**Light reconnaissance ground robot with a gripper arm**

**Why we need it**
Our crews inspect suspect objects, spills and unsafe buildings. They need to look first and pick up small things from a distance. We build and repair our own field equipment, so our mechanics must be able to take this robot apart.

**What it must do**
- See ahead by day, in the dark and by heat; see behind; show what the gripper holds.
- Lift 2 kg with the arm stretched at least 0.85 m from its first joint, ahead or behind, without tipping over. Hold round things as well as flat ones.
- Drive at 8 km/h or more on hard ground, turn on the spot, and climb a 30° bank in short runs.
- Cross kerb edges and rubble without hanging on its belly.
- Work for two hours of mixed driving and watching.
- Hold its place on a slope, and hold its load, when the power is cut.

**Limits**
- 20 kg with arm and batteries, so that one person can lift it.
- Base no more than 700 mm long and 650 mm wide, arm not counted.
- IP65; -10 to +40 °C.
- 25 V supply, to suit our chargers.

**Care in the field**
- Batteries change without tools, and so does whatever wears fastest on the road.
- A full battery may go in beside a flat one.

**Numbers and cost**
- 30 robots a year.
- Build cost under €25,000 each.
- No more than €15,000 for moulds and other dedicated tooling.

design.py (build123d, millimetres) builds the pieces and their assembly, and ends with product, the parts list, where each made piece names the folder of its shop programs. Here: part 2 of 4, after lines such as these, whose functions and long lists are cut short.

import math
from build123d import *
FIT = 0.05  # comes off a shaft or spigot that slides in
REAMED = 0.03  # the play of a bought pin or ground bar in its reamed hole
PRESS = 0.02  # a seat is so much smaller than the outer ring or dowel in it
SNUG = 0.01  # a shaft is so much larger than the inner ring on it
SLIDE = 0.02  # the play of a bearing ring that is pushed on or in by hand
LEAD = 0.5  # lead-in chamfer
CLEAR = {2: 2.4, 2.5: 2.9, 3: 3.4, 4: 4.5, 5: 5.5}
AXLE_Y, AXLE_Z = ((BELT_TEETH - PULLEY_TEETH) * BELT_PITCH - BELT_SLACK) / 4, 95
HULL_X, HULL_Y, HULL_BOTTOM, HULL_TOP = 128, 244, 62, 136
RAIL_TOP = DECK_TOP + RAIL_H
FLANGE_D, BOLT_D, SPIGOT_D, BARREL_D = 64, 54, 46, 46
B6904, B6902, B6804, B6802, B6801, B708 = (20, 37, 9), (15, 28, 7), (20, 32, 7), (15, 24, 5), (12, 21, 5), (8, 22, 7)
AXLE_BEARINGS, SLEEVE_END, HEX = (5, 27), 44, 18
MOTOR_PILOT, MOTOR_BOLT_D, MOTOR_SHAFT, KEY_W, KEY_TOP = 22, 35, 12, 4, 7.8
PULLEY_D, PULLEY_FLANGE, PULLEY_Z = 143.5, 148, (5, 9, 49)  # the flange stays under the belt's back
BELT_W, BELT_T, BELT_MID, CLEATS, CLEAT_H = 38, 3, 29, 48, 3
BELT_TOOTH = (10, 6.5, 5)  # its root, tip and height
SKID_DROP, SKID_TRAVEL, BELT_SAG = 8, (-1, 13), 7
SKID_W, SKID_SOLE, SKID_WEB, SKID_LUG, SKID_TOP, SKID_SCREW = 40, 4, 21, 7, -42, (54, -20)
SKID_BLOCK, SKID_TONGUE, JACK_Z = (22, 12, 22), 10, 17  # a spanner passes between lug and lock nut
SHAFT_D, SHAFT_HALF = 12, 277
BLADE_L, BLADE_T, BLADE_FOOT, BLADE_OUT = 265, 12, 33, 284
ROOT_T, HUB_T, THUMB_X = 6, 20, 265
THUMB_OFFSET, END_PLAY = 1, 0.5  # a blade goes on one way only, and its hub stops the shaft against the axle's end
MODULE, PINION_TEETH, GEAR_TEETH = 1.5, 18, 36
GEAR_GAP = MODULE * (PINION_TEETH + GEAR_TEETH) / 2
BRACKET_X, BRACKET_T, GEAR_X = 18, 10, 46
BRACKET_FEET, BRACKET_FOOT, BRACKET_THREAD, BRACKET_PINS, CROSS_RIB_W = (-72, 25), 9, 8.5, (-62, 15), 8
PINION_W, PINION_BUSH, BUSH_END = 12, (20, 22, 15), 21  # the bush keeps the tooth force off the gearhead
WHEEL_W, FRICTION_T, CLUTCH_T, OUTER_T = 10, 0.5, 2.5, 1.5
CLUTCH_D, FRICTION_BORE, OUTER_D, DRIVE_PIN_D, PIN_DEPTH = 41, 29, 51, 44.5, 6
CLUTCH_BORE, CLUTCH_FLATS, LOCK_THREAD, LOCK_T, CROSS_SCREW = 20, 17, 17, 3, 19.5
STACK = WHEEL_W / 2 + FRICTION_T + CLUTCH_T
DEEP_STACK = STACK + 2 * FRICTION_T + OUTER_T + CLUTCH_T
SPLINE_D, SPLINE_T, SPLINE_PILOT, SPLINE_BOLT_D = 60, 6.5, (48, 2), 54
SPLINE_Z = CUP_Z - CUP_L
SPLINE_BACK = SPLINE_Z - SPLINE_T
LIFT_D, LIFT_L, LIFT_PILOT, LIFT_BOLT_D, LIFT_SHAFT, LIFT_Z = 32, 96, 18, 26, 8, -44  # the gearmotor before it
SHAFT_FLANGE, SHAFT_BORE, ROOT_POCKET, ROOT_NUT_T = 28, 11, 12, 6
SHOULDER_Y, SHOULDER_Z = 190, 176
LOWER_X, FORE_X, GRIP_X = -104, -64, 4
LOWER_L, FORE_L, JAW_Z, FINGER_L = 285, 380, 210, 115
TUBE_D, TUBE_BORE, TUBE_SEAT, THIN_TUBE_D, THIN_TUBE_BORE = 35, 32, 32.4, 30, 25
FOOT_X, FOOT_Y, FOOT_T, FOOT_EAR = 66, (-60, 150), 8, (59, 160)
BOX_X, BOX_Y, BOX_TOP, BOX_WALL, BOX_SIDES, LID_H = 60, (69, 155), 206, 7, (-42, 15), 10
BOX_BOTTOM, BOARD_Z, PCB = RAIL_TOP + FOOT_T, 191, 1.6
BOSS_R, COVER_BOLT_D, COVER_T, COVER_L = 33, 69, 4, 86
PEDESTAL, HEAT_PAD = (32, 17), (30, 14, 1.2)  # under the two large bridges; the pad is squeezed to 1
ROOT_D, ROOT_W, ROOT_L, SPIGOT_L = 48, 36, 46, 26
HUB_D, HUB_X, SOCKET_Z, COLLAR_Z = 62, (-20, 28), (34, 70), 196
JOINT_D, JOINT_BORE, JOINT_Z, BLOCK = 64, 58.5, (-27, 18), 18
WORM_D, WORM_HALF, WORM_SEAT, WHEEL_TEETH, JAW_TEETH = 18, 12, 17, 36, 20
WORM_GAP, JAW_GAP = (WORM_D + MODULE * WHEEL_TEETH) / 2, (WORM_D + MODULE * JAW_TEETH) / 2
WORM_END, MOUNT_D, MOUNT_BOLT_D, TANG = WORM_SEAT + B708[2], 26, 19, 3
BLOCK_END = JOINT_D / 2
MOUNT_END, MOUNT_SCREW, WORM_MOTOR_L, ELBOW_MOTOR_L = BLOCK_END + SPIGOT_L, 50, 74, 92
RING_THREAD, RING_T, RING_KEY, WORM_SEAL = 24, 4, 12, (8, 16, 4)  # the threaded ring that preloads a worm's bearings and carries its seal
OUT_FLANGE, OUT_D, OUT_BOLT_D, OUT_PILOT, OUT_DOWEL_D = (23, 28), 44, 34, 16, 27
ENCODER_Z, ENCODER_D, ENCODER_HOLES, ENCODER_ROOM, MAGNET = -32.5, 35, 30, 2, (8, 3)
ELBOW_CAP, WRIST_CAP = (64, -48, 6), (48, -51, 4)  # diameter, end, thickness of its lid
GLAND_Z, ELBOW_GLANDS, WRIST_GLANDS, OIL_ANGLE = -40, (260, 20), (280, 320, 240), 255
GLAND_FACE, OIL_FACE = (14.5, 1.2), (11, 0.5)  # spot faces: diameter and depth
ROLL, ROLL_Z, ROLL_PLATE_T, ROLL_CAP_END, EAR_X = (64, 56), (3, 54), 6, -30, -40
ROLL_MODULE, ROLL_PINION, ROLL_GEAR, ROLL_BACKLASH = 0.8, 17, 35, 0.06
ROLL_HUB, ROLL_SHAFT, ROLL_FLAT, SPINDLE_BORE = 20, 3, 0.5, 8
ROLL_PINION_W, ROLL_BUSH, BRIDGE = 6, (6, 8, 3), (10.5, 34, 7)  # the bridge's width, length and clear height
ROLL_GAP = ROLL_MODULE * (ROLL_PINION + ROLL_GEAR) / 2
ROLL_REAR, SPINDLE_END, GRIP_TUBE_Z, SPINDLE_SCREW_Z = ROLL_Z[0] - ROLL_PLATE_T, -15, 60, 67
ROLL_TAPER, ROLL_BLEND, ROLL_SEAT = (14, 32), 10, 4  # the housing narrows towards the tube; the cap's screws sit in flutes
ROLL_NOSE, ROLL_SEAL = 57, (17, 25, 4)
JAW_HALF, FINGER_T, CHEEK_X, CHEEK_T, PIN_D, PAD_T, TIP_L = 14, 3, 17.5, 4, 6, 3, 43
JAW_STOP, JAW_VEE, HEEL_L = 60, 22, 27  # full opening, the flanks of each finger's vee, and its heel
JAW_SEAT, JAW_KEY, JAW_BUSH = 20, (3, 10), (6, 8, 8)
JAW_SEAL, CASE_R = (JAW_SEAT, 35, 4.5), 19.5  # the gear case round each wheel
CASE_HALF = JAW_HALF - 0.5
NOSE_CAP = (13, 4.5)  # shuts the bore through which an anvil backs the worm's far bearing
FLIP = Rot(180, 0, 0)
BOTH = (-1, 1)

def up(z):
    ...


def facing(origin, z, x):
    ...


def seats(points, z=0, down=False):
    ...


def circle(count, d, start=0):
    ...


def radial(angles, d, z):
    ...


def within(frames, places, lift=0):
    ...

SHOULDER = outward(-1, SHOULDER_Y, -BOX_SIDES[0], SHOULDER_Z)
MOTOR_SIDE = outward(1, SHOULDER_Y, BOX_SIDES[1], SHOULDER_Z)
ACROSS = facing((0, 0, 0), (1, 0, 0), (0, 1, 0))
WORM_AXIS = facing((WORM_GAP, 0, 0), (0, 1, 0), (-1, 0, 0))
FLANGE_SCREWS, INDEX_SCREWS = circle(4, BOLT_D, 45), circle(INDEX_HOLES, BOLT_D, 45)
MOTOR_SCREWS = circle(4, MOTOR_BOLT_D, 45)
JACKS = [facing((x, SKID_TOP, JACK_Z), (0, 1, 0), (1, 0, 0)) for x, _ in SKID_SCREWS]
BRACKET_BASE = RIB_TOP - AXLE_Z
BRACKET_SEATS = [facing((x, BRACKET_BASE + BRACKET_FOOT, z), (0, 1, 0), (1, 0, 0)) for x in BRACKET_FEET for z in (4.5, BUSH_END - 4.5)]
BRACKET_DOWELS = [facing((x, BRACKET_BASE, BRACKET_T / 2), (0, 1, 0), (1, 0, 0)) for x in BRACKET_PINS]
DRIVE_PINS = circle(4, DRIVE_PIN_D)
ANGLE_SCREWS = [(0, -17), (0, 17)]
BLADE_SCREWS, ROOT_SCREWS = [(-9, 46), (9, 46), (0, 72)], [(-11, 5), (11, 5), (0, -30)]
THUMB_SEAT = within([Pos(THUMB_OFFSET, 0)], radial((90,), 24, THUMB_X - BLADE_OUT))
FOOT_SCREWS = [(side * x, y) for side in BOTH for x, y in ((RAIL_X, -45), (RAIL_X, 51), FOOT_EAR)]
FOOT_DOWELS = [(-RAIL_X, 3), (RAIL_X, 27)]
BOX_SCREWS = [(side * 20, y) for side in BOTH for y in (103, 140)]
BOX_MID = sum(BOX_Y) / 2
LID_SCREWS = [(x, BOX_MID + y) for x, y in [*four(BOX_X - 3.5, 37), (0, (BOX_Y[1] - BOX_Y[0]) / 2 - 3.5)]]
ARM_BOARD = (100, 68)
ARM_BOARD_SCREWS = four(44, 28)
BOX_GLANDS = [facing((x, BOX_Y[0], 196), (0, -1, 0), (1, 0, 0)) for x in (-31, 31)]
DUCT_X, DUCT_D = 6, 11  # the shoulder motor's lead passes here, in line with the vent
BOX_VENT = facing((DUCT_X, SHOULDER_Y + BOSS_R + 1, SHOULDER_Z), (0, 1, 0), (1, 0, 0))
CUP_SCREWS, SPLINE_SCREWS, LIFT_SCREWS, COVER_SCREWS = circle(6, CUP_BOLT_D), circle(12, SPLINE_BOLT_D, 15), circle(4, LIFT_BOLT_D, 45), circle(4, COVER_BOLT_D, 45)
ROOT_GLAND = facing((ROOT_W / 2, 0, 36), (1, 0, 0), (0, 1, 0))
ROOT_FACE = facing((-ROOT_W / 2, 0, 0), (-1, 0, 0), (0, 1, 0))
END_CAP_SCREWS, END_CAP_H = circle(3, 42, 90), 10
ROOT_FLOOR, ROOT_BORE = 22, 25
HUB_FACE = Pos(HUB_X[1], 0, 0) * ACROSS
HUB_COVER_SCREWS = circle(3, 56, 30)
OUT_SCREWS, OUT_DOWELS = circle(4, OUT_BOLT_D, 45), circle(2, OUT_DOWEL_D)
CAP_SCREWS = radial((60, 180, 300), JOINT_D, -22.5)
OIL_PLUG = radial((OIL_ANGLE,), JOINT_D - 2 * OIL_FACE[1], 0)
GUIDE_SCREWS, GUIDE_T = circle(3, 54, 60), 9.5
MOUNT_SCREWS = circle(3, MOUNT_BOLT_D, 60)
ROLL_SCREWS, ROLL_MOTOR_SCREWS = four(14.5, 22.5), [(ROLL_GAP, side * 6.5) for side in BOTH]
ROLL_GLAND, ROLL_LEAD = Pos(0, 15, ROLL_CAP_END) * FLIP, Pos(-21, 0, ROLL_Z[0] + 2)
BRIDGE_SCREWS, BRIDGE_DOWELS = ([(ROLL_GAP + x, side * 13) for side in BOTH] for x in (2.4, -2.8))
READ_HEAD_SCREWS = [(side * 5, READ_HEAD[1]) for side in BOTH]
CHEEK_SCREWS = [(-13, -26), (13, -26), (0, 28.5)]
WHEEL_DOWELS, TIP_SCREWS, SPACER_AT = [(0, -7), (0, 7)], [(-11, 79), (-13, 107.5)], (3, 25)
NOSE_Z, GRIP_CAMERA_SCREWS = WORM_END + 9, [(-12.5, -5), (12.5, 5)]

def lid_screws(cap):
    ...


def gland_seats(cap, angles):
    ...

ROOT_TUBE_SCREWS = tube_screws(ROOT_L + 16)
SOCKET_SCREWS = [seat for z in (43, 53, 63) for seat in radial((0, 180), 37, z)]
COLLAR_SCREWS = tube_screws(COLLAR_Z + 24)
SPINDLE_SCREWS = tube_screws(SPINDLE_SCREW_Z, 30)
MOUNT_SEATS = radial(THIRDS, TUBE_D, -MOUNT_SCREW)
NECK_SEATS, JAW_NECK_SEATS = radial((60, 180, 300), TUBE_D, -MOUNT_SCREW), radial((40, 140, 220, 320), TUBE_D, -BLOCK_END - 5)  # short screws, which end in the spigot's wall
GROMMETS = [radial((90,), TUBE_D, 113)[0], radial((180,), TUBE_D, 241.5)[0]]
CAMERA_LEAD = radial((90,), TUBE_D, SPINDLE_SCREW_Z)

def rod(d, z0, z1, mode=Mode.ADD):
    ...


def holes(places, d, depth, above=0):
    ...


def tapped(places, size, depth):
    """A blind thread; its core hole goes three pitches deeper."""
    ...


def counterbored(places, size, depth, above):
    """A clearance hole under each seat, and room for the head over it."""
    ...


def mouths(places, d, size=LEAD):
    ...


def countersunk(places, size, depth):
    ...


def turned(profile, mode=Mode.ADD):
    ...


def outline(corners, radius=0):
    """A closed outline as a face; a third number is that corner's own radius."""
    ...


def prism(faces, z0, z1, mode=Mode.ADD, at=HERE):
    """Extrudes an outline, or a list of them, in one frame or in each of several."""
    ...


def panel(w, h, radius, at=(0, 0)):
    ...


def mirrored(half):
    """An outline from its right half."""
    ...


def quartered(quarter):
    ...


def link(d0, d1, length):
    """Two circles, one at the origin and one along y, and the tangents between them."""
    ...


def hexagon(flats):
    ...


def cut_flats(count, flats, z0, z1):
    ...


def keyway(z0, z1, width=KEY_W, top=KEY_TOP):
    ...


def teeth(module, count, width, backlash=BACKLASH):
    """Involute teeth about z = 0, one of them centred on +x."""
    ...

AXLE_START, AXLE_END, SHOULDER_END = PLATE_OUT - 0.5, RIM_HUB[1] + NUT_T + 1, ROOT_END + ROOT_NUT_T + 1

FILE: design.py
def belt_bend(r):
    """Where the lower run bends round the skid's end, in the layer of the belt that lies at radius r on the pulleys."""
    sag = math.radians(BELT_SAG)
    return AXLE_Y + r * math.sin(sag) - (SKID_DROP + r - r * math.cos(sag)) / math.tan(sag), -r - SKID_DROP


def make_skid():
    """The tips of the belt's teeth run on its sole. Two jack bolts push it down from the blocks in its slots, and tension the belt."""
    (end, sole), x, lug = belt_bend(PULLEY_D / 2 - BELT_TOOTH[2]), SKID_SCREW[0], SKID_BLOCK[0]
    floor, ceiling, stroke = sole + SKID_SOLE, SKID_TOP - 4, SKID_TRAVEL[1] - SKID_TRAVEL[0]
    slot_y = SKID_SCREW[1] + SKID_DROP - sum(SKID_TRAVEL) / 2
    toe = [(end, sole, 25), (end + 8, sole + 3, 1), (end + 8, floor + 2, 1)]
    with BuildPart() as skid:
        prism(outline(mirrored([*toe, (x + lug, SKID_TOP, 10)])), 0, SKID_WEB)
        prism(outline(mirrored([*toe, (end, floor, 25)])), SKID_WEB, SKID_W)
        # This lip stands beside the teeth, and keeps the belt in line when the robot turns on the spot.
        prism(outline(mirrored([(end, sole - BELT_TOOTH[2], 25), (end + 8, sole - 2, 1), (end + 8, floor, 0)])), 0, BELT_MID - BELT_W / 2 - 0.1)
        top = slot_y + (SKID_BLOCK[1] + stroke) / 2 + 6
        prism([outline([(at - lug / 2 - 6, SKID_TOP - 1, 0), (at + lug / 2 + 6, SKID_TOP - 1, 0), (at + lug / 2 + 6, SKID_TOP, 0), (at + lug / 2, SKID_TOP, 5.5), (at + lug / 2, top), (at - lug / 2, top),
                        (at - lug / 2, SKID_TOP, 5.5), (at - lug / 2 - 6, SKID_TOP, 0)], 3) for at in (-x, x)], 0, SKID_LUG)
        for side in BOTH:
            prism(panel(x - 8, ceiling - floor, 5.5, (side * (x - 4) / 2, (floor + ceiling) / 2)), 0, SKID_WEB, Mode.SUBTRACT)
            prism(outline([(side * (x + 6), floor), (side * (end - 3), floor), (side * (x + lug), ceiling), (side * (x + 6), ceiling)], 5.5), 0, SKID_WEB, Mode.SUBTRACT)
            prism(panel(SKID_TONGUE + 0.2, SKID_BLOCK[1] + stroke, 2.2, (side * x, slot_y)), 0, SKID_LUG, Mode.SUBTRACT)
        tapped(JACKS, 5, 23)
    return skid.part


def make_skid_block():
    """Its tongue stands on the hull, so that the screw keeps its preload when the plastic creeps."""
    w, h, depth = SKID_BLOCK
    with BuildPart() as block:
        prism(panel(w, h, 2), SKID_LUG, depth)
        prism(panel(SKID_TONGUE, h, 2.2), 0, SKID_LUG)
        holes([up(depth)], CLEAR[4], depth)
    return block.part


# ---------------------------------------------------------------- stabilisers

CROSS_SHAFT = [(0, -SHAFT_HALF), (SHAFT_D, -SHAFT_HALF, 1), (SHAFT_D, SHAFT_HALF, 1), (0, SHAFT_HALF)]
CROSS_HOLES = [Pos(x, 0) * radial((90,), SHAFT_D, z)[0] for x, z in ((-THUMB_OFFSET, -THUMB_X), (THUMB_OFFSET, THUMB_X), (0, GEAR_X + CROSS_SCREW))]
CROSS_MOUTHS, CROSS_MOUTH_D = within(CROSS_HOLES, [up(0), up(-SHAFT_D) * FLIP]), 7


def clutch_neck(stack, end):
    """The nut's thread from its end, and the relief before the plates' flats."""
    return [(LOCK_THREAD, end, LEAD), (LOCK_THREAD, -stack - 1.5), (15.5, -stack - 1.5), (15.5, -stack), (CLUTCH_BORE, -stack)]


HUB_START, HUB_THREAD = BRACKET_X - GEAR_X - 11, (BRACKET_X + BRACKET_T - GEAR_X, -STACK - 1.5)
CLUTCH_HUB = [(SHAFT_D + REAMED, HUB_START, 0.3), (B6902[0] + SNUG, HUB_START, LEAD), (B6902[0] + SNUG, HUB_THREAD[0]), *clutch_neck(STACK, HUB_THREAD[0]), (CLUTCH_BORE, DEEP_STACK), (28, DEEP_STACK),
              (28, CROSS_SCREW + 6, LEAD), (SHAFT_D + REAMED, CROSS_SCREW + 6, LEAD)]
CLUTCH_NUT = [(LOCK_THREAD, -LOCK_T), (28, -LOCK_T), (CLUTCH_D - 0.5, -LOCK_T / 2), (CLUTCH_D - 0.5, 0), (CLUTCH_BORE + 0.2, 0), (CLUTCH_BORE + 0.2, 4, 0.3), (LOCK_THREAD, 4)]
SPANNER_HOLES = seats(circle(4, 32))
PINION_HUB, PINION_START = PINION_BUSH[0] - FIT, BRACKET_X + 3 - GEAR_X


def make_cross_shaft():
    with BuildPart() as shaft:
        turned(CROSS_SHAFT)
        holes(CROSS_HOLES, 5.1, SHAFT_D)
        mouths(CROSS_MOUTHS, 3, (CROSS_MOUTH_D - 3) / 2)  # so that they pass the seals' lips
    return shaft.part


def make_gearbox_bracket():
    """Its two feet are as wide as the pinion's boss, and take the tooth force's tipping moment."""
    base, foot, (front, rear) = BRACKET_BASE, BRACKET_BASE + BRACKET_FOOT, BRACKET_FEET
    toe, heel, boss = [(front - 6, foot, 1), (front - 6, base)], [(rear + 4.5, base), (rear + 4.5, foot, 1)], (-GEAR_GAP - 18, -GEAR_GAP + 18)
    with BuildPart() as bracket:
        prism(outline([*toe, *heel, (18, foot, 2.6), (18, 22, 14), (-64, 22, 10), (-64, foot, 2.6)]), 0, BRACKET_T)
        prism([outline([*toe, (boss[1], base), (boss[1], 18, 5.6), (boss[0], 18, 5.6), (boss[0], foot, 2.6)]), outline([(rear - 4.5, base), *heel, (rear - 4.5, foot, 1)])], BRACKET_T, BUSH_END)
        holes([up(BRACKET_T)], 24, BRACKET_T)
        holes([up(BRACKET_T)], B6902[1] - PRESS, B6902[2])
        mouths([up(BRACKET_T)], B6902[1] - PRESS)
        holes([Pos(-GEAR_GAP, 0, BUSH_END)], MOTOR_PILOT, BUSH_END)
        mouths([Pos(-GEAR_GAP, 0, BUSH_END)], MOTOR_PILOT)
        counterbored(within([Pos(-GEAR_GAP, 0)], seats(MOTOR_SCREWS, 6)), 4, 6, BUSH_END)
        holes(BRACKET_SEATS, CLEAR[4], BRACKET_FOOT)
        holes(within(BRACKET_DOWELS, [FLIP]), 4 + REAMED, 5.5)
        holes(seats(ANGLE_SCREWS, BRACKET_T), 3, BRACKET_T)
    return bracket.part


def make_clutch_hub():
    with BuildPart() as hub:
        turned(CLUTCH_HUB)
        cut_flats(4, CLUTCH_FLATS, -STACK, DEEP_STACK)
        cut_flats(2, 22, DEEP_STACK + 1.5, CROSS_SCREW + 6)
        holes(radial((90,), 22, CROSS_SCREW), 5.1, 11)
        holes(radial((270,), 22, CROSS_SCREW), 5, 11)
    return hub.part


def plate_bore(play):
    """The corners of a bore that fits the shaft's four flats and clears the lands between them."""
    flat = (CLUTCH_FLATS + play) / 2
    corner = math.sqrt(2) * (CLUTCH_BORE + 0.1 + play) / 2 - flat
    return quartered([(flat, corner), (corner, flat)])


def make_clutch_plate(play=REAMED):
    with BuildPart() as plate:
        rod(CLUTCH_D, 0, CLUTCH_T)
        prism(outline(plate_bore(play)), 0, CLUTCH_T, Mode.SUBTRACT)
    return plate.part


def make_outer_plate():
    """Turns with the gear or worm wheel, on its four pins, and gives the clutch its third and fourth face."""
    with BuildPart() as plate:
        rod(OUTER_D, 0, OUTER_T)
        holes([up(OUTER_T)], FRICTION_BORE - 1, OUTER_T)
        holes(seats(DRIVE_PINS, OUTER_T), 3.1, OUTER_T)
    return plate.part


def make_clutch_nut():
    """Its sleeve centres the disc springs, and its flange bears on their rim."""
    with BuildPart() as nut:
        turned(CLUTCH_NUT)
        holes(SPANNER_HOLES, 4.2, LOCK_T)
    return nut.part


def make_friction_disc():
    return ring(FRICTION_BORE, CLUTCH_D, FRICTION_T)


def make_stabiliser_gear():
    """Its drive pins are set in retaining compound, since a press fit would crack the hard case round their holes."""
    with BuildPart() as gear:
        teeth(MODULE, GEAR_TEETH, WHEEL_W)
        rod(CLUTCH_BORE + FIT, -WHEEL_W, WHEEL_W, Mode.SUBTRACT)
        holes(seats(DRIVE_PINS, WHEEL_W / 2), 3 + REAMED, PIN_DEPTH)
    return gear.part


def make_stabiliser_pinion():
    with BuildPart() as pinion:
        teeth(MODULE, PINION_TEETH, PINION_W)
        turned([(0, PINION_START), (PINION_HUB, PINION_START, LEAD), (PINION_HUB, 0), (0, 0)])
        rod(MOTOR_SHAFT + REAMED, PINION_START, PINION_W / 2, Mode.SUBTRACT)
        keyway(PINION_START, PINION_W / 2)
    return pinion.part


def make_blade_hub():
    z, nose = -ROOT_T - HUB_T, HULL_X + AXLE_END + END_PLAY - BLADE_OUT
    with BuildPart() as hub:
        prism(outline(mirrored([(9, -40, 5), (17, -6, 10), (17, 12, 5)])), z, -ROOT_T)
        rod(17, nose, z)
        rod(SHAFT_D + FIT, nose, -ROOT_T, Mode.SUBTRACT)
        mouths([up(nose) * FLIP], SHAFT_D + FIT)
        tapped(seats(ROOT_SCREWS, -ROOT_T), 4, 7)
        holes(THUMB_SEAT, 5.1, 12)
        tapped(THUMB_SEAT, 5, 27)
    return hub.part


def root_outline(grow):
    return outline(mirrored([(10 + grow, -45 - grow, 6 + grow), (20 + grow, 0, 30), (17 + grow, 52, 30), (9 + grow, 82 + grow, 6 + grow)]))


def make_blade_root():
    with BuildPart() as root:
        prism(root_outline(0), -ROOT_T, 0)
        countersunk(seats(ROOT_SCREWS), 4, ROOT_T)
        holes(seats(BLADE_SCREWS), 4, ROOT_T)
    return root.part


def make_blade():
    with BuildPart() as blade:
        prism(outline(mirrored([(27, BLADE_FOOT, 3), (29, 80, 60), (13, BLADE_L, 11)])), -BLADE_T, 0)
        prism(root_outline(0.2), -ROOT_T, 0, Mode.SUBTRACT)
        for y0, y1, w0, w1 in ((94, 138, 20, 16), (146, 190, 15.3, 11.5), (198, 242, 10.8, 7)):
            prism(outline(mirrored([(w0, y0), (w1, y1)]), 5), -BLADE_T, 0, Mode.SUBTRACT)
        countersunk(seats(BLADE_SCREWS, -BLADE_T, down=True), 4, BLADE_T)
    return blade.part


# ---------------------------------------------------------------- arm foot and shoulder

LENGTHWISE = facing((0, 0, 0), (0, -1, 0), (1, 0, 0))
BOX_GASKET, LID_RECESS = 2, 1.3  # the sponge is squeezed by 35%
MOTOR_COVER = [(SPLINE_D - 4, -3), (SPLINE_D - 0.4, -3, LEAD), (SPLINE_D - 0.4, 1), (BARREL_D, 1), (BARREL_D, COVER_L, 1), (0, COVER_L), (0, COVER_L - 2), (43, COVER_L - 2), (43, 0), (SPLINE_D - 4, 0)]
FLANGE_BACK = SPLINE_BACK - 5
MOTOR_FLANGE = [(LIFT_PILOT, LIFT_Z, LEAD), (LIFT_D + 4, LIFT_Z), (LIFT_D + 4, FLANGE_BACK), (SPLINE_D - SLIDE, FLANGE_BACK), (SPLINE_D - SLIDE, SPLINE_BACK, LEAD), (45, SPLINE_BACK), (45, SPLINE_BACK - 1.5), (LIFT_PILOT, SPLINE_BACK - 1.5)]
POCKET_D = 36.5  # takes a socket on the root's nut
END_CAP = [(33, -2), (POCKET_D - FIT, -2, LEAD), (POCKET_D - FIT, 0), (50, 0, LEAD), (50, END_CAP_H, 0.7), (0, END_CAP_H), (0, END_CAP_H - 2), (33, END_CAP_H - 2)]
HUB_COVER = [(36, -3), (50 - FIT, -3, LEAD), (50 - FIT, 0), (HUB_D, 0), (HUB_D, 2, LEAD), (40, 2), (40, 19, 1), (0, 19), (0, 17), (36, 17)]
COLLAR = [(THIN_TUBE_D + FIT, 0, LEAD), (37, 0, 2), (37, 10), (TUBE_SEAT - FIT, 10), (TUBE_SEAT - FIT, 38, 0.3), (THIN_TUBE_D + FIT, 38)]


def make_arm_foot():
    with BuildPart() as foot:
        inner, end = 2 * FOOT_EAR[0] - FOOT_X, FOOT_EAR[1] + 6
        prism(outline(mirrored([(FOOT_X, FOOT_Y[0], 10), (FOOT_X, end, 6), (inner, end, 6), (inner, FOOT_Y[1], 6.5)])), RAIL_TOP, BOX_BOTTOM)
        prism(panel(88, 5, 2, (0, 15)), BOX_BOTTOM, BOX_BOTTOM + 9)
        for side in BOTH:  # windows
            for y0, y1 in ((-55, 10), (20, 86), (91, 126)):
                prism(panel(32 - 6 * (y0 > 90), y1 - y0, 7, (side * (45 + 3 * (y0 > 90)), (y0 + y1) / 2)), RAIL_TOP, BOX_BOTTOM, Mode.SUBTRACT)
        for y0, y1 in ((-55, 10), (20, 145)):
            prism(panel(26, y1 - y0, 7, (0, (y0 + y1) / 2)), RAIL_TOP, BOX_BOTTOM, Mode.SUBTRACT)
        holes(seats(FOOT_SCREWS, BOX_BOTTOM), CLEAR[5], FOOT_T)
        holes(seats(FOOT_DOWELS, BOX_BOTTOM), 4.1, FOOT_T)
        holes(seats(BOX_SCREWS, BOX_BOTTOM), 5, FOOT_T)
    return foot.part


def box_plan(inset, radius):
    return panel(2 * (BOX_X - inset), BOX_Y[1] - BOX_Y[0] - 2 * inset, radius, (0, BOX_MID))


def box_well(half, front, radius):
    """A pocket that goes round the pedestal."""
    x, y, back = PEDESTAL[0] / 2, BOX_Y[0] + BOX_WALL + PEDESTAL[1], BOX_Y[1] - BOX_WALL
    return outline(mirrored([(x, y, 2), (x, front), (half, front), (half, back)]), radius)


def make_shoulder_box():
    """Carries the shoulder cartridge, its reducer and gearmotor at the rear, and the arm's driver board in front."""
    flare, low, high, back, inner = BOX_TOP - 20, SHOULDER_Z - BOSS_R, SHOULDER_Z + BOSS_R, BOX_VENT.position.Y, BOX_Y[0] + BOX_WALL
    shoulder = SHOULDER * up(SPLINE_Z) * FLIP
    with BuildPart() as box:
        prism(outline(mirrored([(38, BOX_BOTTOM), (BOX_X, flare), (BOX_X, BOX_TOP)])), -BOX_Y[1], -BOX_Y[0], at=LENGTHWISE)
        prism(outline([(BOX_Y[0], flare), (BOX_Y[0], BOX_BOTTOM), (BOX_Y[0] + 22, BOX_BOTTOM)]), -BOX_X, BOX_X, Mode.SUBTRACT, ACROSS)
        prism(outline([(BOX_Y[1], low, 5.5), (back, low, 20), (back, high, 20), (BOX_Y[1] + 1, high), (BOX_Y[1] + 1, BOX_TOP), (BOX_Y[1], BOX_TOP)]), *BOX_SIDES, at=ACROSS)
        # Inside
        prism(box_plan(BOX_WALL, 6), BOARD_Z, BOX_TOP, Mode.SUBTRACT)
        prism(panel(80, 72, 5.5, (0, BOX_MID)), BOARD_Z - 1, BOX_TOP, Mode.SUBTRACT)
        prism(box_well(40, inner, 5.5), BOARD_Z - 4, BOX_TOP, Mode.SUBTRACT)
        prism(panel(104, 38, 5.5, (0, BOX_MID + 3)), BOARD_Z - 4, BOX_TOP, Mode.SUBTRACT)
        prism(panel(74, 55, 9.5, (0, BOX_MID + 8.5)), BOX_BOTTOM + 5, BOX_TOP, Mode.SUBTRACT)
        prism(box_well(39, inner + 4, 9.5), BOX_BOTTOM + 18, BOX_TOP, Mode.SUBTRACT)
        prism(panel(94, 38, 5.5, (0, BOX_MID + 3)), BOX_BOTTOM + 18, BOX_TOP, Mode.SUBTRACT)
        holes(seats(BOX_SCREWS, BOX_BOTTOM + 5), CLEAR[5], 6)
        tapped(within([Pos(0, BOX_MID)], seats(ARM_BOARD_SCREWS, BOARD_Z)), 3, 6)
        tapped(seats(LID_SCREWS, BOX_TOP), 3, 8)
        # The seats of cartridge and circular spline are bored in line
        holes([SHOULDER], SPIGOT_D, -SPLINE_Z)
        holes([shoulder], SPLINE_PILOT[0], SPLINE_PILOT[1] + 0.5)
        holes([shoulder], SPLINE_D, 0, BOX_SIDES[1] - BOX_SIDES[0] + SPLINE_Z)
        mouths([SHOULDER], SPIGOT_D, 1)
        mouths([MOTOR_SIDE], SPLINE_D)
        tapped(within([SHOULDER], seats(FLANGE_SCREWS)), 4, 10)
        tapped(within([shoulder], seats(SPLINE_SCREWS)), 3, 9.5)
        tapped(within([MOTOR_SIDE], seats(COVER_SCREWS)), 3, 7)
        holes(BOX_GLANDS, 10, BOX_WALL)
        holes([BOX_VENT], 12, BOSS_R)
        holes([BOX_VENT], DUCT_D, back - BOX_Y[1] + 10)
    return box.part


def make_motor_flange():
    """Carries the shoulder's gearmotor, and lies on the circular spline under the same screws."""
    with BuildPart() as flange:
        turned(MOTOR_FLANGE)
        holes(seats(SPLINE_SCREWS, SPLINE_BACK), CLEAR[3], SPLINE_BACK - FLANGE_BACK)
        counterbored(seats(LIFT_SCREWS, LIFT_Z + 4), 3, 4, 5)
    return flange.part


def make_box_lid():
    with BuildPart() as lid:
        prism(box_plan(0, 2), 0, LID_H)
        chamfer(lid.edges().group_by(Axis.Z)[-1], 1)
        prism(box_plan(1.2, 1), 0, LID_RECESS, Mode.SUBTRACT)
        prism(box_plan(BOX_WALL, 6), 0, LID_H - 2, Mode.SUBTRACT)
        holes(seats(LID_SCREWS, LID_H), CLEAR[3], LID_H)
    return lid.part


def make_box_gasket():
    with BuildPart() as gasket:
        prism(box_plan(1.4, 1), 0, BOX_GASKET)
        prism(box_plan(BOX_WALL + 1, 6), 0, BOX_GASKET, Mode.SUBTRACT)
        holes(seats(LID_SCREWS, BOX_GASKET), 3.1, BOX_GASKET)
    return gasket.part


def make_arm_board():
    with BuildPart() as board:
        prism(panel(*ARM_BOARD, 3), 0, PCB)
        holes(seats(ARM_BOARD_SCREWS, PCB), 3.2, PCB)
    return board.part


def make_motor_cover():
    with BuildPart() as cover:
        prism(panel(2 * BOSS_R - 1, 2 * BOSS_R - 1, 19), 0, COVER_T)
        rod(43, 0, COVER_T, Mode.SUBTRACT)
        turned(MOTOR_COVER)
        holes(seats(COVER_SCREWS, COVER_T), CLEAR[3], COVER_T)
    return cover.part


def tube_spigot(z0, z1):
    """Goes into the bored end of a 35 x 1.5 tube; z1 is its free end."""
    turned([(0, z0), (TUBE_SEAT - FIT, z0), (TUBE_SEAT - FIT, z1, LEAD), (0, z1)])


def make_link_root():
    with BuildPart() as root:
        prism(link(ROOT_D, ROOT_W, ROOT_L), -ROOT_W / 2, ROOT_W / 2, at=ACROSS)
        split(bisect_by=Plane.XY.offset(ROOT_L), keep=Keep.BOTTOM)
        tube_spigot(ROOT_L, ROOT_L + SPIGOT_L)
        # Inside: the cable's way, the shaft's hexagon and the nut's pocket
        rod(ROOT_BORE, ROOT_FLOOR, ROOT_L + SPIGOT_L, Mode.SUBTRACT)
        prism(hexagon(HEX + REAMED), -ROOT_W / 2, ROOT_W / 2, Mode.SUBTRACT, ACROSS)
        holes([ROOT_FACE], POCKET_D, ROOT_POCKET)
        mouths([ROOT_FACE], POCKET_D)
        holes(ROOT_TUBE_SCREWS, 3, 7)
        holes([ROOT_GLAND], 10, 9)
        tapped(within([ROOT_FACE], seats(END_CAP_SCREWS)), 3, 7)
    return root.part

def make_end_cap():
    with BuildPart() as cap:
        turned(END_CAP)
        holes(seats(END_CAP_SCREWS, END_CAP_H), CLEAR[3], END_CAP_H)
        notches = [Pos(x, y) * Rot(0, 0, math.degrees(math.atan2(y, x))) for x, y in END_CAP_SCREWS]
        prism(panel(12, 6.6, 3.2, (2.8, 0)), END_CAP_H - 4, END_CAP_H, Mode.SUBTRACT, notches)
    return cap.part


def tube_profile(z0, z1):
    """35 x 1.5 tube, bored at both ends for its spigots."""
    depth = SPIGOT_L + 2.5
    return [(TUBE_SEAT, z0, 0.3), (TUBE_D, z0), (TUBE_D, z1), (TUBE_SEAT, z1, 0.3), (TUBE_SEAT, z1 - depth), (TUBE_BORE, z1 - depth - 1), (TUBE_BORE, z0 + depth + 1), (TUBE_SEAT, z0 + depth)]


def make_tube(profile, screws, size, grommets=(), grommet_d=12):
    with BuildPart() as tube:
        turned(profile)
        holes(screws, size, 9)
        if grommets:
            holes(grommets, grommet_d, 6)
    return tube.part


def mount_screws(length):
    return within([up(length) * Rot(0, 0, -90)], MOUNT_SEATS + NECK_SEATS)


LOWER_TUBE = (tube_profile(ROOT_L, LOWER_L - BLOCK_END), ROOT_TUBE_SCREWS + mount_screws(LOWER_L), CLEAR[3], GROMMETS[:1])
FORE_TUBE = ([(THIN_TUBE_BORE, SOCKET_Z[0]), (THIN_TUBE_D, SOCKET_Z[0]), (THIN_TUBE_D, COLLAR_Z + 38), (THIN_TUBE_BORE, COLLAR_Z + 38)], SOCKET_SCREWS + COLLAR_SCREWS, 3)
FORE_SLEEVE = (tube_profile(COLLAR_Z + 10, FORE_L - BLOCK_END), COLLAR_SCREWS + mount_screws(FORE_L), CLEAR[3], GROMMETS[1:])
GRIP_TUBE = (tube_profile(GRIP_TUBE_Z, JAW_Z - BLOCK_END), SPINDLE_SCREWS + within([up(JAW_Z) * Rot(0, 0, 90)], MOUNT_SEATS + JAW_NECK_SEATS), CLEAR[3], CAMERA_LEAD, 6)


def make_lower_tube():
    return make_tube(*LOWER_TUBE)


def make_forearm_tube():
    return make_tube(*FORE_TUBE)


def make_forearm_sleeve():
    return make_tube(*FORE_SLEEVE)


def make_gripper_tube():
    return make_tube(*GRIP_TUBE)


def make_collar():
    with BuildPart() as collar:
        turned(COLLAR)
        holes(within([up(-COLLAR_Z)], COLLAR_SCREWS), CLEAR[3], 6)
    return collar.part


HUB_FLOOR = LOWER_X - FORE_X + OUT_FLANGE[1]


def make_forearm_hub():
    with BuildPart() as hub:
        prism(link(HUB_D, 40, 36), HUB_X[0], -HUB_X[0], at=ACROSS)
        split(bisect_by=Plane.XY.offset(36), keep=Keep.BOTTOM)
        prism(Face(Wire.make_circle(HUB_D / 2)), -HUB_X[0], HUB_X[1], at=ACROSS)
        turned([(0, 36), (37, 36), (37, SOCKET_Z[1], 1.5), (0, SOCKET_Z[1])])
        rod(THIN_TUBE_D + FIT, *SOCKET_Z, Mode.SUBTRACT)
        mouths([up(SOCKET_Z[1])], THIN_TUBE_D + FIT)
        holes(SOCKET_SCREWS, CLEAR[3], 6)
        # Inside
        holes([HUB_FACE], 50, HUB_X[1] - HUB_FLOOR - 5)
        holes([Pos(HUB_X[0], 0, 0) * ACROSS * FLIP], OUT_D + 2, HUB_FLOOR - HUB_X[0])
        holes([HUB_FACE], OUT_PILOT, HUB_X[1] - HUB_X[0])
        holes(within([ACROSS], seats(OUT_SCREWS, HUB_FLOOR + 5)), CLEAR[4], 5)
        holes(within([ACROSS], seats(OUT_DOWELS, HUB_FLOOR + 5)), 4 + REAMED, 5)
        tapped(within([HUB_FACE], seats(HUB_COVER_SCREWS)), 3, 7)
    return hub.part


def make_hub_cover():
    with BuildPart() as cover:
        turned(HUB_COVER)
        holes(seats(HUB_COVER_SCREWS, 2), CLEAR[3], 2)
    return cover.part


# ---------------------------------------------------------------- worm joint of elbow and wrist

OUT_BEARING, TAIL_BEARING, SHAFT_TAIL, CAP_FLOOR = STACK + 2, -29, -29, -23.5
JOINT_THREAD = (CAP_FLOOR + 1, -DEEP_STACK - 1.5)
JOINT_SHAFT = [(MAGNET[0] + 0.1, SHAFT_TAIL), (B6801[0] - SLIDE, SHAFT_TAIL, LEAD), (B6801[0] - SLIDE, TAIL_BEARING + B6801[2]), (14.5, TAIL_BEARING + B6801[2]), (14.5, JOINT_THREAD[0]), *clutch_neck(DEEP_STACK, JOINT_THREAD[0]), (CLUTCH_BORE, OUT_BEARING + B6804[2]),
               (22, OUT_BEARING + B6804[2]), (22, OUT_FLANGE[0]), (OUT_D, OUT_FLANGE[0]), (OUT_D, OUT_FLANGE[1], LEAD), (OUT_PILOT - FIT, OUT_FLANGE[1]), (OUT_PILOT - FIT, OUT_FLANGE[1] + 2, LEAD),
               (0, OUT_FLANGE[1] + 2), (0, SHAFT_TAIL + MAGNET[1]), (MAGNET[0] + 0.1, SHAFT_TAIL + MAGNET[1])]
WORM_TAIL, JOURNAL = -MOUNT_END + 7, B708[0] + SNUG
WORM = [(0, WORM_TAIL), (JOURNAL, WORM_TAIL, LEAD), (JOURNAL, -WORM_SEAT), (12, -WORM_SEAT), (12, -WORM_HALF), (WORM_D + 2 * MODULE, -WORM_HALF), (WORM_D + 2 * MODULE, WORM_HALF), (12, WORM_HALF), (12, WORM_SEAT),
        (JOURNAL, WORM_SEAT), (JOURNAL, WORM_END, LEAD), (0, WORM_END)]
MOUNT_NOSE = BLOCK_END + 1
MOTOR_MOUNT = [(13, -MOUNT_END), (MOUNT_D - FIT, -MOUNT_END, LEAD), (MOUNT_D - FIT, -MOUNT_NOSE, LEAD), (13, -MOUNT_NOSE)]
WORM_SEAL_Z = -WORM_END - 0.5 - WORM_SEAL[2]
BEARING_RING = [(RING_KEY, -BLOCK_END), (RING_THREAD, -BLOCK_END), (RING_THREAD, RING_T - BLOCK_END, LEAD), (B708[1] - 0.5, RING_T - BLOCK_END), (B708[1] - 0.5, -WORM_END, 0.3),
                (WORM_SEAL[1], -WORM_END, 0.3), (WORM_SEAL[1], WORM_SEAL_Z), (RING_KEY, WORM_SEAL_Z)]


def worm_seat(frame, neck):
    """Bores for the worm, its two 708 bearings, their ring and the motor mount. The radial screws have their thread in this wall, where threadlocker seals them"""
    mouth = frame * up(-MOUNT_END) * FLIP
    holes([mouth], MOUNT_D, SPIGOT_L)
    tapped([mouth * up(-SPIGOT_L)], RING_THREAD, RING_T + 1.5)
    holes([mouth], B708[1], MOUNT_END + WORM_END)
    mouths([mouth], MOUNT_D)
    holes(within([frame], MOUNT_SEATS + neck), 3, 6)


def make_worm_housing():
    with BuildPart() as housing:
        rod(JOINT_D, *JOINT_Z)
        section = outline([(0, -BLOCK), (WORM_GAP, -BLOCK), (WORM_GAP, BLOCK), (0, BLOCK)])
        prism(section, -BLOCK_END, BLOCK_END, at=LENGTHWISE)
        prism(Face(Wire.make_circle(BLOCK)), -BLOCK_END, BLOCK_END, at=WORM_AXIS)
        rod(36, JOINT_Z[1], OUT_FLANGE[0] - 1)
        with BuildPart(mode=Mode.PRIVATE) as spigot:
            tube_spigot(-BLOCK_END, -MOUNT_END)
        add(WORM_AXIS * spigot.part)
        # Wheel room, bearing seat and seal seat
        turned([(0, JOINT_Z[0]), (JOINT_BORE + 1, JOINT_Z[0]), (JOINT_BORE, JOINT_Z[0] + LEAD), (JOINT_BORE, OUT_BEARING), (B6804[1] - PRESS, OUT_BEARING, LEAD), (B6804[1] - PRESS, OUT_BEARING + B6804[2]),
                (28, OUT_BEARING + B6804[2]), (28, OUT_FLANGE[0] - 2), (23, OUT_FLANGE[0] - 2), (23, OUT_FLANGE[0]), (0, OUT_FLANGE[0])], Mode.SUBTRACT)
        worm_seat(WORM_AXIS, NECK_SEATS)
        holes([WORM_AXIS * up(BLOCK_END)], 18, 9)
        holes([WORM_AXIS * up(BLOCK_END)], 22, 4)
        countersunk(CAP_SCREWS, 3, 4)
        holes(OIL_PLUG, OIL_FACE[0], 0, 1)
        holes(OIL_PLUG, 6, 4)
        tapped(seats(GUIDE_SCREWS, JOINT_Z[1]), 3, 5)
    return housing.part


def make_joint_shaft():
    with BuildPart() as shaft:
        turned(JOINT_SHAFT)
        cut_flats(4, CLUTCH_FLATS, -DEEP_STACK, STACK + 0.5)
        holes(seats(OUT_SCREWS, OUT_FLANGE[1]), 4, 5)
        holes(seats(OUT_DOWELS, OUT_FLANGE[1]), 4 - PRESS, 5)
    return shaft.part


def tang_slot():
    prism(panel(TANG + FIT, 17, 1.4, (0, WORM_TAIL)), -5, 5, Mode.SUBTRACT, ACROSS)


def make_worm():
    """One start, right-handed, with 20 degree flanks; the slot in its tail takes the gearmotor's tang."""
    lead, root, out = math.pi * MODULE, WORM_D / 2 - 1.25 * MODULE, WORM_D / 2 + MODULE + 0.5
    half = lambda r: lead / 4 + (r - WORM_D / 2) * math.tan(math.radians(20))
    section = Rot(90, 0, 0) * outline([(root, -half(root)), (out, -half(out)), (out, half(out)), (root, half(root))])
    turn = Solid.sweep(section, Wire([Edge.make_helix(lead, lead, WORM_D / 2)]), is_frenet=True)
    with BuildPart() as worm:
        turned(WORM)
        for k in range(-4, 4):
            add(up(k * lead) * turn, mode=Mode.SUBTRACT)
        tang_slot()
    return worm.part


def make_bearing_ring():
    """A hollow key screws it against the near bearing's outer ring, until the worm has no end float. Its lip seal and the sealant on its thread keep the oil from the motor."""
    with BuildPart() as part:
        turned(BEARING_RING)
        prism(hexagon(RING_KEY + 0.1), -BLOCK_END, WORM_SEAL_Z, Mode.SUBTRACT)
    return part.part


def make_motor_mount():
    """The tips of the three radial screws pin it."""
    with BuildPart() as mount:
        turned(MOTOR_MOUNT)
        counterbored(seats(MOUNT_SCREWS, 20 - MOUNT_END), 2.5, 20, 14)
        holes(MOUNT_SEATS, 3.1, TUBE_D / 2 - 3)
    return mount.part


def cap_profile(cap):
    """A closed floor parts the oil from the encoder board, which reads the shaft's magnet through it."""
    d, end, _ = cap
    neck = [(JOINT_D, JOINT_Z[0] - 2.5, LEAD), (d, JOINT_Z[0] - 2.5)] if d < JOINT_D else []
    return [(d - 12, end, 0.3), (d, end), *neck[::-1], (JOINT_D, JOINT_Z[0]), (JOINT_BORE - FIT, JOINT_Z[0]), (JOINT_BORE - FIT, -17), (56.1, -17), (56.1, -14.8), (JOINT_BORE - FIT, -14.8), (JOINT_BORE - FIT, -12.5, LEAD),
            (CLUTCH_D + 2, -12.5), (CLUTCH_D + 2, CAP_FLOOR + 3.2), (36, CAP_FLOOR), (B6801[1] - PRESS / 2, CAP_FLOOR, LEAD), (B6801[1] - PRESS / 2, TAIL_BEARING), (17, TAIL_BEARING),
            (17, TAIL_BEARING - 0.5), (0, TAIL_BEARING - 0.5), (0, ENCODER_Z), (d - 12, ENCODER_Z)]


def lid_profile(cap):
    d, _, t = cap
    return [(d - 15, -1.5), (d - 12 - FIT, -1.5, LEAD), (d - 12 - FIT, 0), (d, 0), (d, t, 4 if t > 5 else 1), (0, t), (0, t - 2), (d - 15, t - 2)]


ENCODER_SCREWS, CAP_SCREW_DEPTH = [circle(1, ENCODER_HOLES, angle)[0] for angle in (-10, 190)], 8.8


def board_turn(glands):
    """Turns the encoder board so that its plugs lie opposite the glands."""
    between = sum((Vector(1, 0).rotate(Axis.Z, angle) for angle in glands), Vector())
    return Rot(0, 0, round(math.degrees(math.atan2(between.Y, between.X))) + 90)


def make_cap(cap, glands):
    with BuildPart() as part:
        turned(cap_profile(cap))
        tapped(CAP_SCREWS, 3, CAP_SCREW_DEPTH)
        # Room for the sensor and the plugs' clipped leads
        prism(outline(mirrored([(9, -6), (14.5, 7), (9, 15)]), 3.2), ENCODER_Z, ENCODER_Z + ENCODER_ROOM, Mode.SUBTRACT, board_turn(glands))
        tapped(within([board_turn(glands)], seats(ENCODER_SCREWS, ENCODER_Z, down=True)), 2.5, 5.3)
        tapped(within([up(cap[1]) * FLIP], seats(lid_screws(cap))), 2.5, 7)
        holes(gland_seats(cap, glands), GLAND_FACE[0], 0, 2)
        holes(gland_seats(cap, glands), 10, 7)
    return part.part


def make_lid(cap):
    with BuildPart() as lid:
        turned(lid_profile(cap))
        counterbored(seats(lid_screws(cap), 2), 2.5, 2, cap[2])
    return lid.part


def make_elbow_cap():
    return make_cap(ELBOW_CAP, ELBOW_GLANDS)


def make_wrist_cap():
    return make_cap(WRIST_CAP, WRIST_GLANDS)


def make_elbow_lid():
    return make_lid(ELBOW_CAP)


def make_wrist_lid():
    return make_lid(WRIST_CAP)


def make_encoder_board():
    with BuildPart() as board:
        rod(ENCODER_D, 0, PCB)
        holes(seats(ENCODER_SCREWS, PCB), 2.7, PCB)
    return board.part


def make_cable_guide():
    """Keeps the cable loops out of the gap beside the roll housing."""
    rim = lambda inset: Rot(0, 0, -90) * link(68 - 2 * inset, 34 - 2 * inset, 48)
    with BuildPart() as guide:
        prism(rim(0), 0, 1.5)
        prism(rim(2), 1.5, GUIDE_T - 1.5)
        prism(rim(0), GUIDE_T - 1.5, GUIDE_T)
        rod(OUT_D + 2, 0, GUIDE_T, Mode.SUBTRACT)
        holes([Pos(45, 0, GUIDE_T)], 24, GUIDE_T - 2)
        counterbored(seats(GUIDE_SCREWS, GUIDE_T - 3.5), 3, GUIDE_T, 3.5)
    return guide.part


# ---------------------------------------------------------------- roll and gripper

ROLL_SEAL_Z = ROLL_NOSE - ROLL_SEAL[2]
FRONT_BEARING = ROLL_SEAL_Z - B6802[2]
SPINDLE = [(SPINDLE_BORE, SPINDLE_END), (B6802[0] - SLIDE, SPINDLE_END, LEAD), (B6802[0] - SLIDE, ROLL_SEAL_Z), (ROLL_SEAL[0], ROLL_SEAL_Z, 0.3), (ROLL_SEAL[0], ROLL_NOSE + 0.5),
           (TUBE_D, ROLL_NOSE + 0.5), (TUBE_D, GRIP_TUBE_Z), (TUBE_SEAT - FIT, GRIP_TUBE_Z), (TUBE_SEAT - FIT, GRIP_TUBE_Z + 17, LEAD), (23, GRIP_TUBE_Z + 17), (23, GRIP_TUBE_Z + 2), (SPINDLE_BORE, GRIP_TUBE_Z + 2)]
ROLL_MESH, ROLL_MOTOR_Z = ROLL_REAR - 3.5, ROLL_Z[0] + 2
BRIDGE_BACK = ROLL_REAR - BRIDGE[2] - ROLL_BUSH[2]
GEAR_SCREW = radial((90,), ROLL_HUB, SPINDLE_END + 3)
FLANGE_SEATS = within([ACROSS], seats(OUT_SCREWS, EAR_X + 5))
ACCESS = within([ACROSS], seats(OUT_SCREWS[:2], ROLL[0] / 2))
JAW_PHASE = 90 / JAW_TEETH  # a quarter of a tooth: turned over, the same wheel meshes on the worm's other side


def roll_outline(left, corner):
    x, y = ROLL[0] / 2, ROLL[1] / 2
    return outline([(x, -17), (x, 17), (18, y), (-18, y), (left, corner), (left, -corner), (-18, -y), (18, -y)], 3)


def roll_room(inset=0):
    return panel(61.5 - 2 * inset, 36 - 2 * inset, 8 - inset, (-1.25, 0))


def make_roll_housing():
    with BuildPart() as housing:
        prism(roll_outline(EAR_X, 17), -19, ROLL_Z[1])
        prism(panel(70, 70, 0, (3, 0)), -19, ROLL_Z[0], Mode.SUBTRACT)
        chamfer(housing.edges().group_by(Axis.Z)[-1], 2.5)
        side = [(EAR_X, -19), (ROLL[0] / 2, -19), (ROLL[0] / 2, ROLL_Z[1], ROLL_BLEND), (EAR_X + ROLL_TAPER[0], ROLL_Z[1]), (EAR_X, ROLL_Z[1] - ROLL_TAPER[1])]
        prism(outline(side), -ROLL[1], ROLL[1], Mode.INTERSECT, LENGTHWISE)
        rod(TUBE_D, ROLL_Z[1], ROLL_NOSE)
        # Inside
        prism(roll_room(), ROLL_Z[0], ROLL_Z[1] - ROLL_TAPER[1], Mode.SUBTRACT)
        prism(panel(55.5, 36, 8, (1.75, 0)), ROLL_Z[0], ROLL_Z[1] - 8, Mode.SUBTRACT)
        prism(panel(21, ROLL[1] - 7, 7.5), ROLL_Z[0], ROLL_Z[1] - 8, Mode.SUBTRACT)
        holes([up(ROLL_Z[1])], 20, 8)
        holes([up(ROLL_SEAL_Z)], B6802[1] - PRESS, B6802[2])
        holes([up(ROLL_NOSE)], ROLL_SEAL[1], ROLL_SEAL[2])
        mouths([up(ROLL_NOSE)], ROLL_SEAL[1])
        holes([Pos(EAR_X, 0, 0) * ACROSS * FLIP], OUT_PILOT, 2.5)
        holes(within([ACROSS], seats(OUT_DOWELS, EAR_X, down=True)), 4 + REAMED, 5)
        holes(FLANGE_SEATS, CLEAR[4], 5)
        holes(FLANGE_SEATS, 8.5, 0, ROLL[0] / 2 - EAR_X)
        tapped(seats(ROLL_SCREWS, ROLL_Z[0], down=True), 3, 8)
    return housing.part


def make_roll_plate():
    with BuildPart() as plate:
        prism(roll_outline(0.5 - ROLL[0] / 2, 17), ROLL_REAR, ROLL_Z[0])
        prism(roll_room(FIT), ROLL_Z[0], ROLL_MOTOR_Z)
        rear = up(ROLL_REAR) * FLIP
        holes([rear], 20, 8)
        holes([rear], B6802[1] - PRESS, B6802[2])
        mouths([rear], B6802[1] - PRESS)
        holes([Pos(ROLL_GAP, 0, ROLL_MOTOR_Z)], ROLL_BUSH[1], 8)
        counterbored(seats(ROLL_MOTOR_SCREWS + READ_HEAD_SCREWS, ROLL_MOTOR_Z - 5, down=True), 2, 5, 3)
        holes(seats(BRIDGE_SCREWS, ROLL_MOTOR_Z), 2.5, 8)
        holes(seats(BRIDGE_DOWELS, ROLL_MOTOR_Z), 2.5 - PRESS, 8)
        holes(seats(ROLL_SCREWS, ROLL_Z[0]), CLEAR[3], ROLL_PLATE_T)
        holes([ROLL_LEAD], 11, 8)
    return plate.part


def make_pinion_bridge():
    """Carries the pinion's rear journal."""
    w, length, clear = BRIDGE
    with BuildPart() as bridge:
        prism(panel(w, length, 2, (ROLL_GAP, 0)), BRIDGE_BACK, ROLL_REAR)
        prism(panel(w, length / 2, 0, (ROLL_GAP, 0)), ROLL_REAR - clear, ROLL_REAR, Mode.SUBTRACT)
        holes([Pos(ROLL_GAP, 0, ROLL_REAR)], ROLL_BUSH[1], ROLL_REAR - BRIDGE_BACK)
        holes(seats(BRIDGE_SCREWS, ROLL_REAR), CLEAR[2.5], ROLL_REAR - BRIDGE_BACK)
        holes(seats(BRIDGE_DOWELS, ROLL_REAR), 2.5 + REAMED, 4.5)
    return bridge.part


def make_roll_cap():
    with BuildPart() as cap:
        prism(roll_outline(0.5 - ROLL[0] / 2, 17), ROLL_CAP_END, ROLL_REAR)
        dome = outline([(0, ROLL_CAP_END), (24, ROLL_CAP_END, 6), (37, ROLL_CAP_END + 17, 14), (37, ROLL_REAR), (0, ROLL_REAR)])
        revolve(Rot(90, 0, 0) * dome, Axis.Z, mode=Mode.INTERSECT)
        # Gear room, the slip ring's socket and the cable's way
        prism(panel(ROLL[0] - 8, 36, 8), ROLL_REAR - 8, ROLL_REAR, Mode.SUBTRACT)
        prism(panel(14.5, BRIDGE[1] + 2, 2.5, (ROLL_GAP + 0.5, 0)), BRIDGE_BACK - 3.2, ROLL_REAR, Mode.SUBTRACT)
        rod(38, SPINDLE_END - 1, ROLL_REAR, Mode.SUBTRACT)
        rod(12.7, ROLL_CAP_END + 3, ROLL_REAR, Mode.SUBTRACT)
        prism(panel(5, 12, 0, (0, 8)), ROLL_CAP_END + 7, ROLL_REAR, Mode.SUBTRACT)
        holes([ROLL_GLAND], 10.3, 3)
        prism(hexagon(13.3), ROLL_CAP_END - ROLL_REAR, -3, Mode.SUBTRACT, ROLL_GLAND)
        holes(seats(ROLL_SCREWS, ROLL_REAR), CLEAR[3], ROLL_SEAT)
        prism([panel(6.4, 12, 3, (x, y + math.copysign(3, y))) for x, y in ROLL_SCREWS], ROLL_CAP_END, ROLL_REAR - ROLL_SEAT, Mode.SUBTRACT)
    return cap.part


def make_spindle():
    with BuildPart() as spindle:
        turned(SPINDLE)
        holes(GEAR_SCREW, 3, 8)
        holes(SPINDLE_SCREWS, 3, 8)
        holes(CAMERA_LEAD, 6, 8)
    return spindle.part


ROLL_GEAR_BLANK = [(15 + FIT, -8.5, 0.3), (ROLL_HUB, -8.5, LEAD), (ROLL_HUB, -2.5), (ROLL_MODULE * (ROLL_GEAR + 2), -2.5), (ROLL_MODULE * (ROLL_GEAR + 2), 2.5), (17.8, 2.5), (17.8, 3.5), (15 + FIT, 3.5)]


def make_roll_gear():
    with BuildPart() as gear:
        teeth(ROLL_MODULE, ROLL_GEAR, 5, backlash=ROLL_BACKLASH)
        turned([(min(d, ROLL_HUB), *rest) for d, *rest in ROLL_GEAR_BLANK if d <= ROLL_HUB or rest[0] > 0])
        rod(15 + FIT, -3, 3, Mode.SUBTRACT)
        holes(within([up(-ROLL_MESH)], GEAR_SCREW), 3.2, 4)
    return gear.part


def flatted(play=0):
    """The section of the roll motor's shaft, with its flat towards +x."""
    r = (ROLL_SHAFT + play) / 2
    x = r - ROLL_FLAT
    y = math.sqrt(r * r - x * x)
    return Face(Wire([Edge.make_line((x, -y), (x, y)), Edge.make_three_point_arc((x, y), (-r, 0), (x, -y))]))


ROLL_JOURNAL, ROLL_PINION_HALF = ROLL_BUSH[0] - FIT, BRIDGE[2] / 2 + ROLL_BUSH[2]


def make_roll_pinion():
    """It runs in a bush on each side; the gearmotor's shaft lies loose in it and gives it torque only."""
    with BuildPart() as pinion:
        teeth(ROLL_MODULE, ROLL_PINION, ROLL_PINION_W, ROLL_BACKLASH)
        turned([(0, -ROLL_PINION_HALF), (ROLL_JOURNAL, -ROLL_PINION_HALF, 0.3), (ROLL_JOURNAL, ROLL_PINION_HALF, 0.3), (0, ROLL_PINION_HALF)])
        prism(flatted(FIT), -ROLL_PINION_HALF, ROLL_PINION_HALF, Mode.SUBTRACT)
    return pinion.part


CHEEKS = [Rot(0, 0, turn) * Pos(CHEEK_X, 0, 0) * ACROSS for turn in (0, 180)]
WHEEL_BORES = within(CHEEKS, seats([(side * JAW_GAP, 0) for side in BOTH], CASE_HALF - CHEEK_X))


def make_gripper_body():
    """A closed gear case, packed with grease. Each wheel goes in from the side, and a lip seal shuts each end of its bore."""
    neck, tip = 12.5, JAW_GAP + CASE_R
    case = outline(mirrored([(TUBE_D / 2, -BLOCK_END), (TUBE_D / 2, -CASE_R, 6.2), (tip, -CASE_R, 19), (tip, CASE_R, 19), (neck, CASE_R, 6.2), (neck, NOSE_Z)]))
    with BuildPart() as body:
        tube_spigot(-BLOCK_END, -MOUNT_END)
        prism(panel(2 * CHEEK_X, TUBE_D, 0), -BLOCK_END, -CASE_R - 1.5)
        prism(case, -CASE_HALF, CASE_HALF, at=ACROSS)
        prism(panel(2 * CHEEK_X, 2 * neck, 0), WORM_END, NOSE_Z)
        worm_seat(Rot(0, 0, 90), JAW_NECK_SEATS)
        rod(18, WORM_END, WORM_END + 1, Mode.SUBTRACT)
        rod(NOSE_CAP[0], WORM_END, NOSE_Z, Mode.SUBTRACT)  # the anvil's way, under the camera
        mouths([up(NOSE_Z)], NOSE_CAP[0])
        holes(WHEEL_BORES, JAW_SEAL[1], CASE_HALF)
        mouths(WHEEL_BORES, JAW_SEAL[1], 0.3)
        tapped(within(CHEEKS, seats(CHEEK_SCREWS)), 3, 7)
        tapped(seats(GRIP_CAMERA_SCREWS, NOSE_Z), 2.5, 5)
    return body.part


def make_cheek():
    with BuildPart() as cheek:
        prism(outline(mirrored([(17.5, -BLOCK_END, 2), (19, -18, 10), (JAW_GAP + 10, -9, 7), (JAW_GAP + 10, 9, 7), (8, NOSE_Z, 5)])), 0, CHEEK_T)
        holes(seats([(side * JAW_GAP, 0) for side in BOTH], CHEEK_T), PIN_D - PRESS, CHEEK_T)
        holes([up(CHEEK_T)], 22, CHEEK_T)
        holes(seats(CHEEK_SCREWS, CHEEK_T), CLEAR[3], CHEEK_T)
    return cheek.part


JAW_COLLAR = CASE_HALF - JAW_SEAL[2] - 0.5
JAW_HUB = [(JAW_BUSH[1], -JAW_HALF), (JAW_SEAT - REAMED, -JAW_HALF, LEAD), (JAW_SEAT - REAMED, WHEEL_W / 2), (JAW_SEAT + 2, WHEEL_W / 2), (JAW_SEAT + 2, JAW_COLLAR), (JAW_SEAT - REAMED, JAW_COLLAR),
           (JAW_SEAT - REAMED, JAW_HALF, LEAD), (JAW_BUSH[1], JAW_HALF)]
HUB_DOWELS = within([Rot(0, 0, JAW_PHASE)], seats(WHEEL_DOWELS, JAW_HALF) + seats(WHEEL_DOWELS, -JAW_HALF, down=True))
KEY_SEAT = Pos(JAW_SEAT / 2 - 1.8, 0) * ACROSS


def key_outline():
    width, length = JAW_KEY
    return Pos(0, (width - length) / 2) * link(width, width, length - width)


def make_jaw_hub():
    """The wheel is keyed on it and set in retaining compound, the seals run on its two ends, and its dowels drive the finger plates."""
    with BuildPart() as hub:
        turned(JAW_HUB)
        prism(key_outline(), 0, JAW_KEY[0], Mode.SUBTRACT, KEY_SEAT)
        holes(HUB_DOWELS, 3 - PRESS, 6.5)
    return hub.part


PAD_FACE, PAD_L = PAD_T - JAW_GAP, 22
VEE = (PAD_FACE + TIP_L / 2 * math.tan(math.radians(JAW_VEE)), FINGER_L - TIP_L / 2)
PADS = [Pos(*VEE) * Rot(0, 0, side * JAW_VEE) * facing((0, side * (PAD_L / 2 + 1.2), 0), (-1, 0, 0), (0, 0, 1)) for side in BOTH]


def make_finger_plate():
    """At full opening its heel lies against the side of the gripper's body."""
    side = TUBE_D / 2 - JAW_GAP
    heel = [(*tuple(Vector(x, y).rotate(Axis.Z, JAW_STOP))[:2], 2) for x, y in ((side, -12.7), (side, -HEEL_L), (side + 7, -HEEL_L))]
    with BuildPart() as plate:
        prism(outline([(-12, -12, 11), *heel, (12, 1, 8), (12, 36, 40), (-10, FINGER_L, 2), (PAD_FACE, FINGER_L, 1), (*VEE, 2), (PAD_FACE, FINGER_L - TIP_L, 1), (-5, 48, 20), (-9, 16, 20), (-12, 8, 8)]), 0, FINGER_T)
        holes([up(FINGER_T)], PIN_D + 0.3, FINGER_T)
        holes(seats([*TIP_SCREWS, SPACER_AT], FINGER_T), CLEAR[3], FINGER_T)
        holes(seats([(1, 44), (-5, 63)], FINGER_T), 7, FINGER_T)
        holes(seats(WHEEL_DOWELS, FINGER_T), 3.1, FINGER_T)
    return plate.part


def make_finger_tip():
    """Its vee cradles round things, which flat jaws would squeeze out."""
    with BuildPart() as tip:
        prism(outline([(PAD_FACE, FINGER_L - TIP_L), (-3, FINGER_L - TIP_L, 2), (-9, FINGER_L, 2), (PAD_FACE, FINGER_L), (*VEE, 3.2)]), -JAW_HALF, JAW_HALF)
        prism(panel(20, 14, 4, (VEE[1], 0)), VEE[0] + 2.5, 0, Mode.SUBTRACT, ACROSS)
        tapped(seats(TIP_SCREWS, JAW_HALF) + seats(TIP_SCREWS, -JAW_HALF, down=True), 3, 8)
    return tip.part


def make_finger_pad():
    with BuildPart() as pad:
        prism(panel(2 * JAW_HALF, PAD_L, 2), 0, PAD_T)
    return pad.part


# ---------------------------------------------------------------- bought parts


def ring(bore, d, height):
    with BuildPart() as part:
        rod(d, 0, height)
        rod(bore, 0, height, Mode.SUBTRACT)
    return part.part


def round_part(profile):
    with BuildPart() as part:
        turned(profile)
    return part.part


def stepped(*steps):
    """A solid round part from (diameter, from, to)."""
    with BuildPart() as part:
        for step in steps:
            rod(*step)
    return part.part


def inner_ring(size):
    bore, d, width = size
    return ring(bore, bore + 0.32 * (d - bore), width)
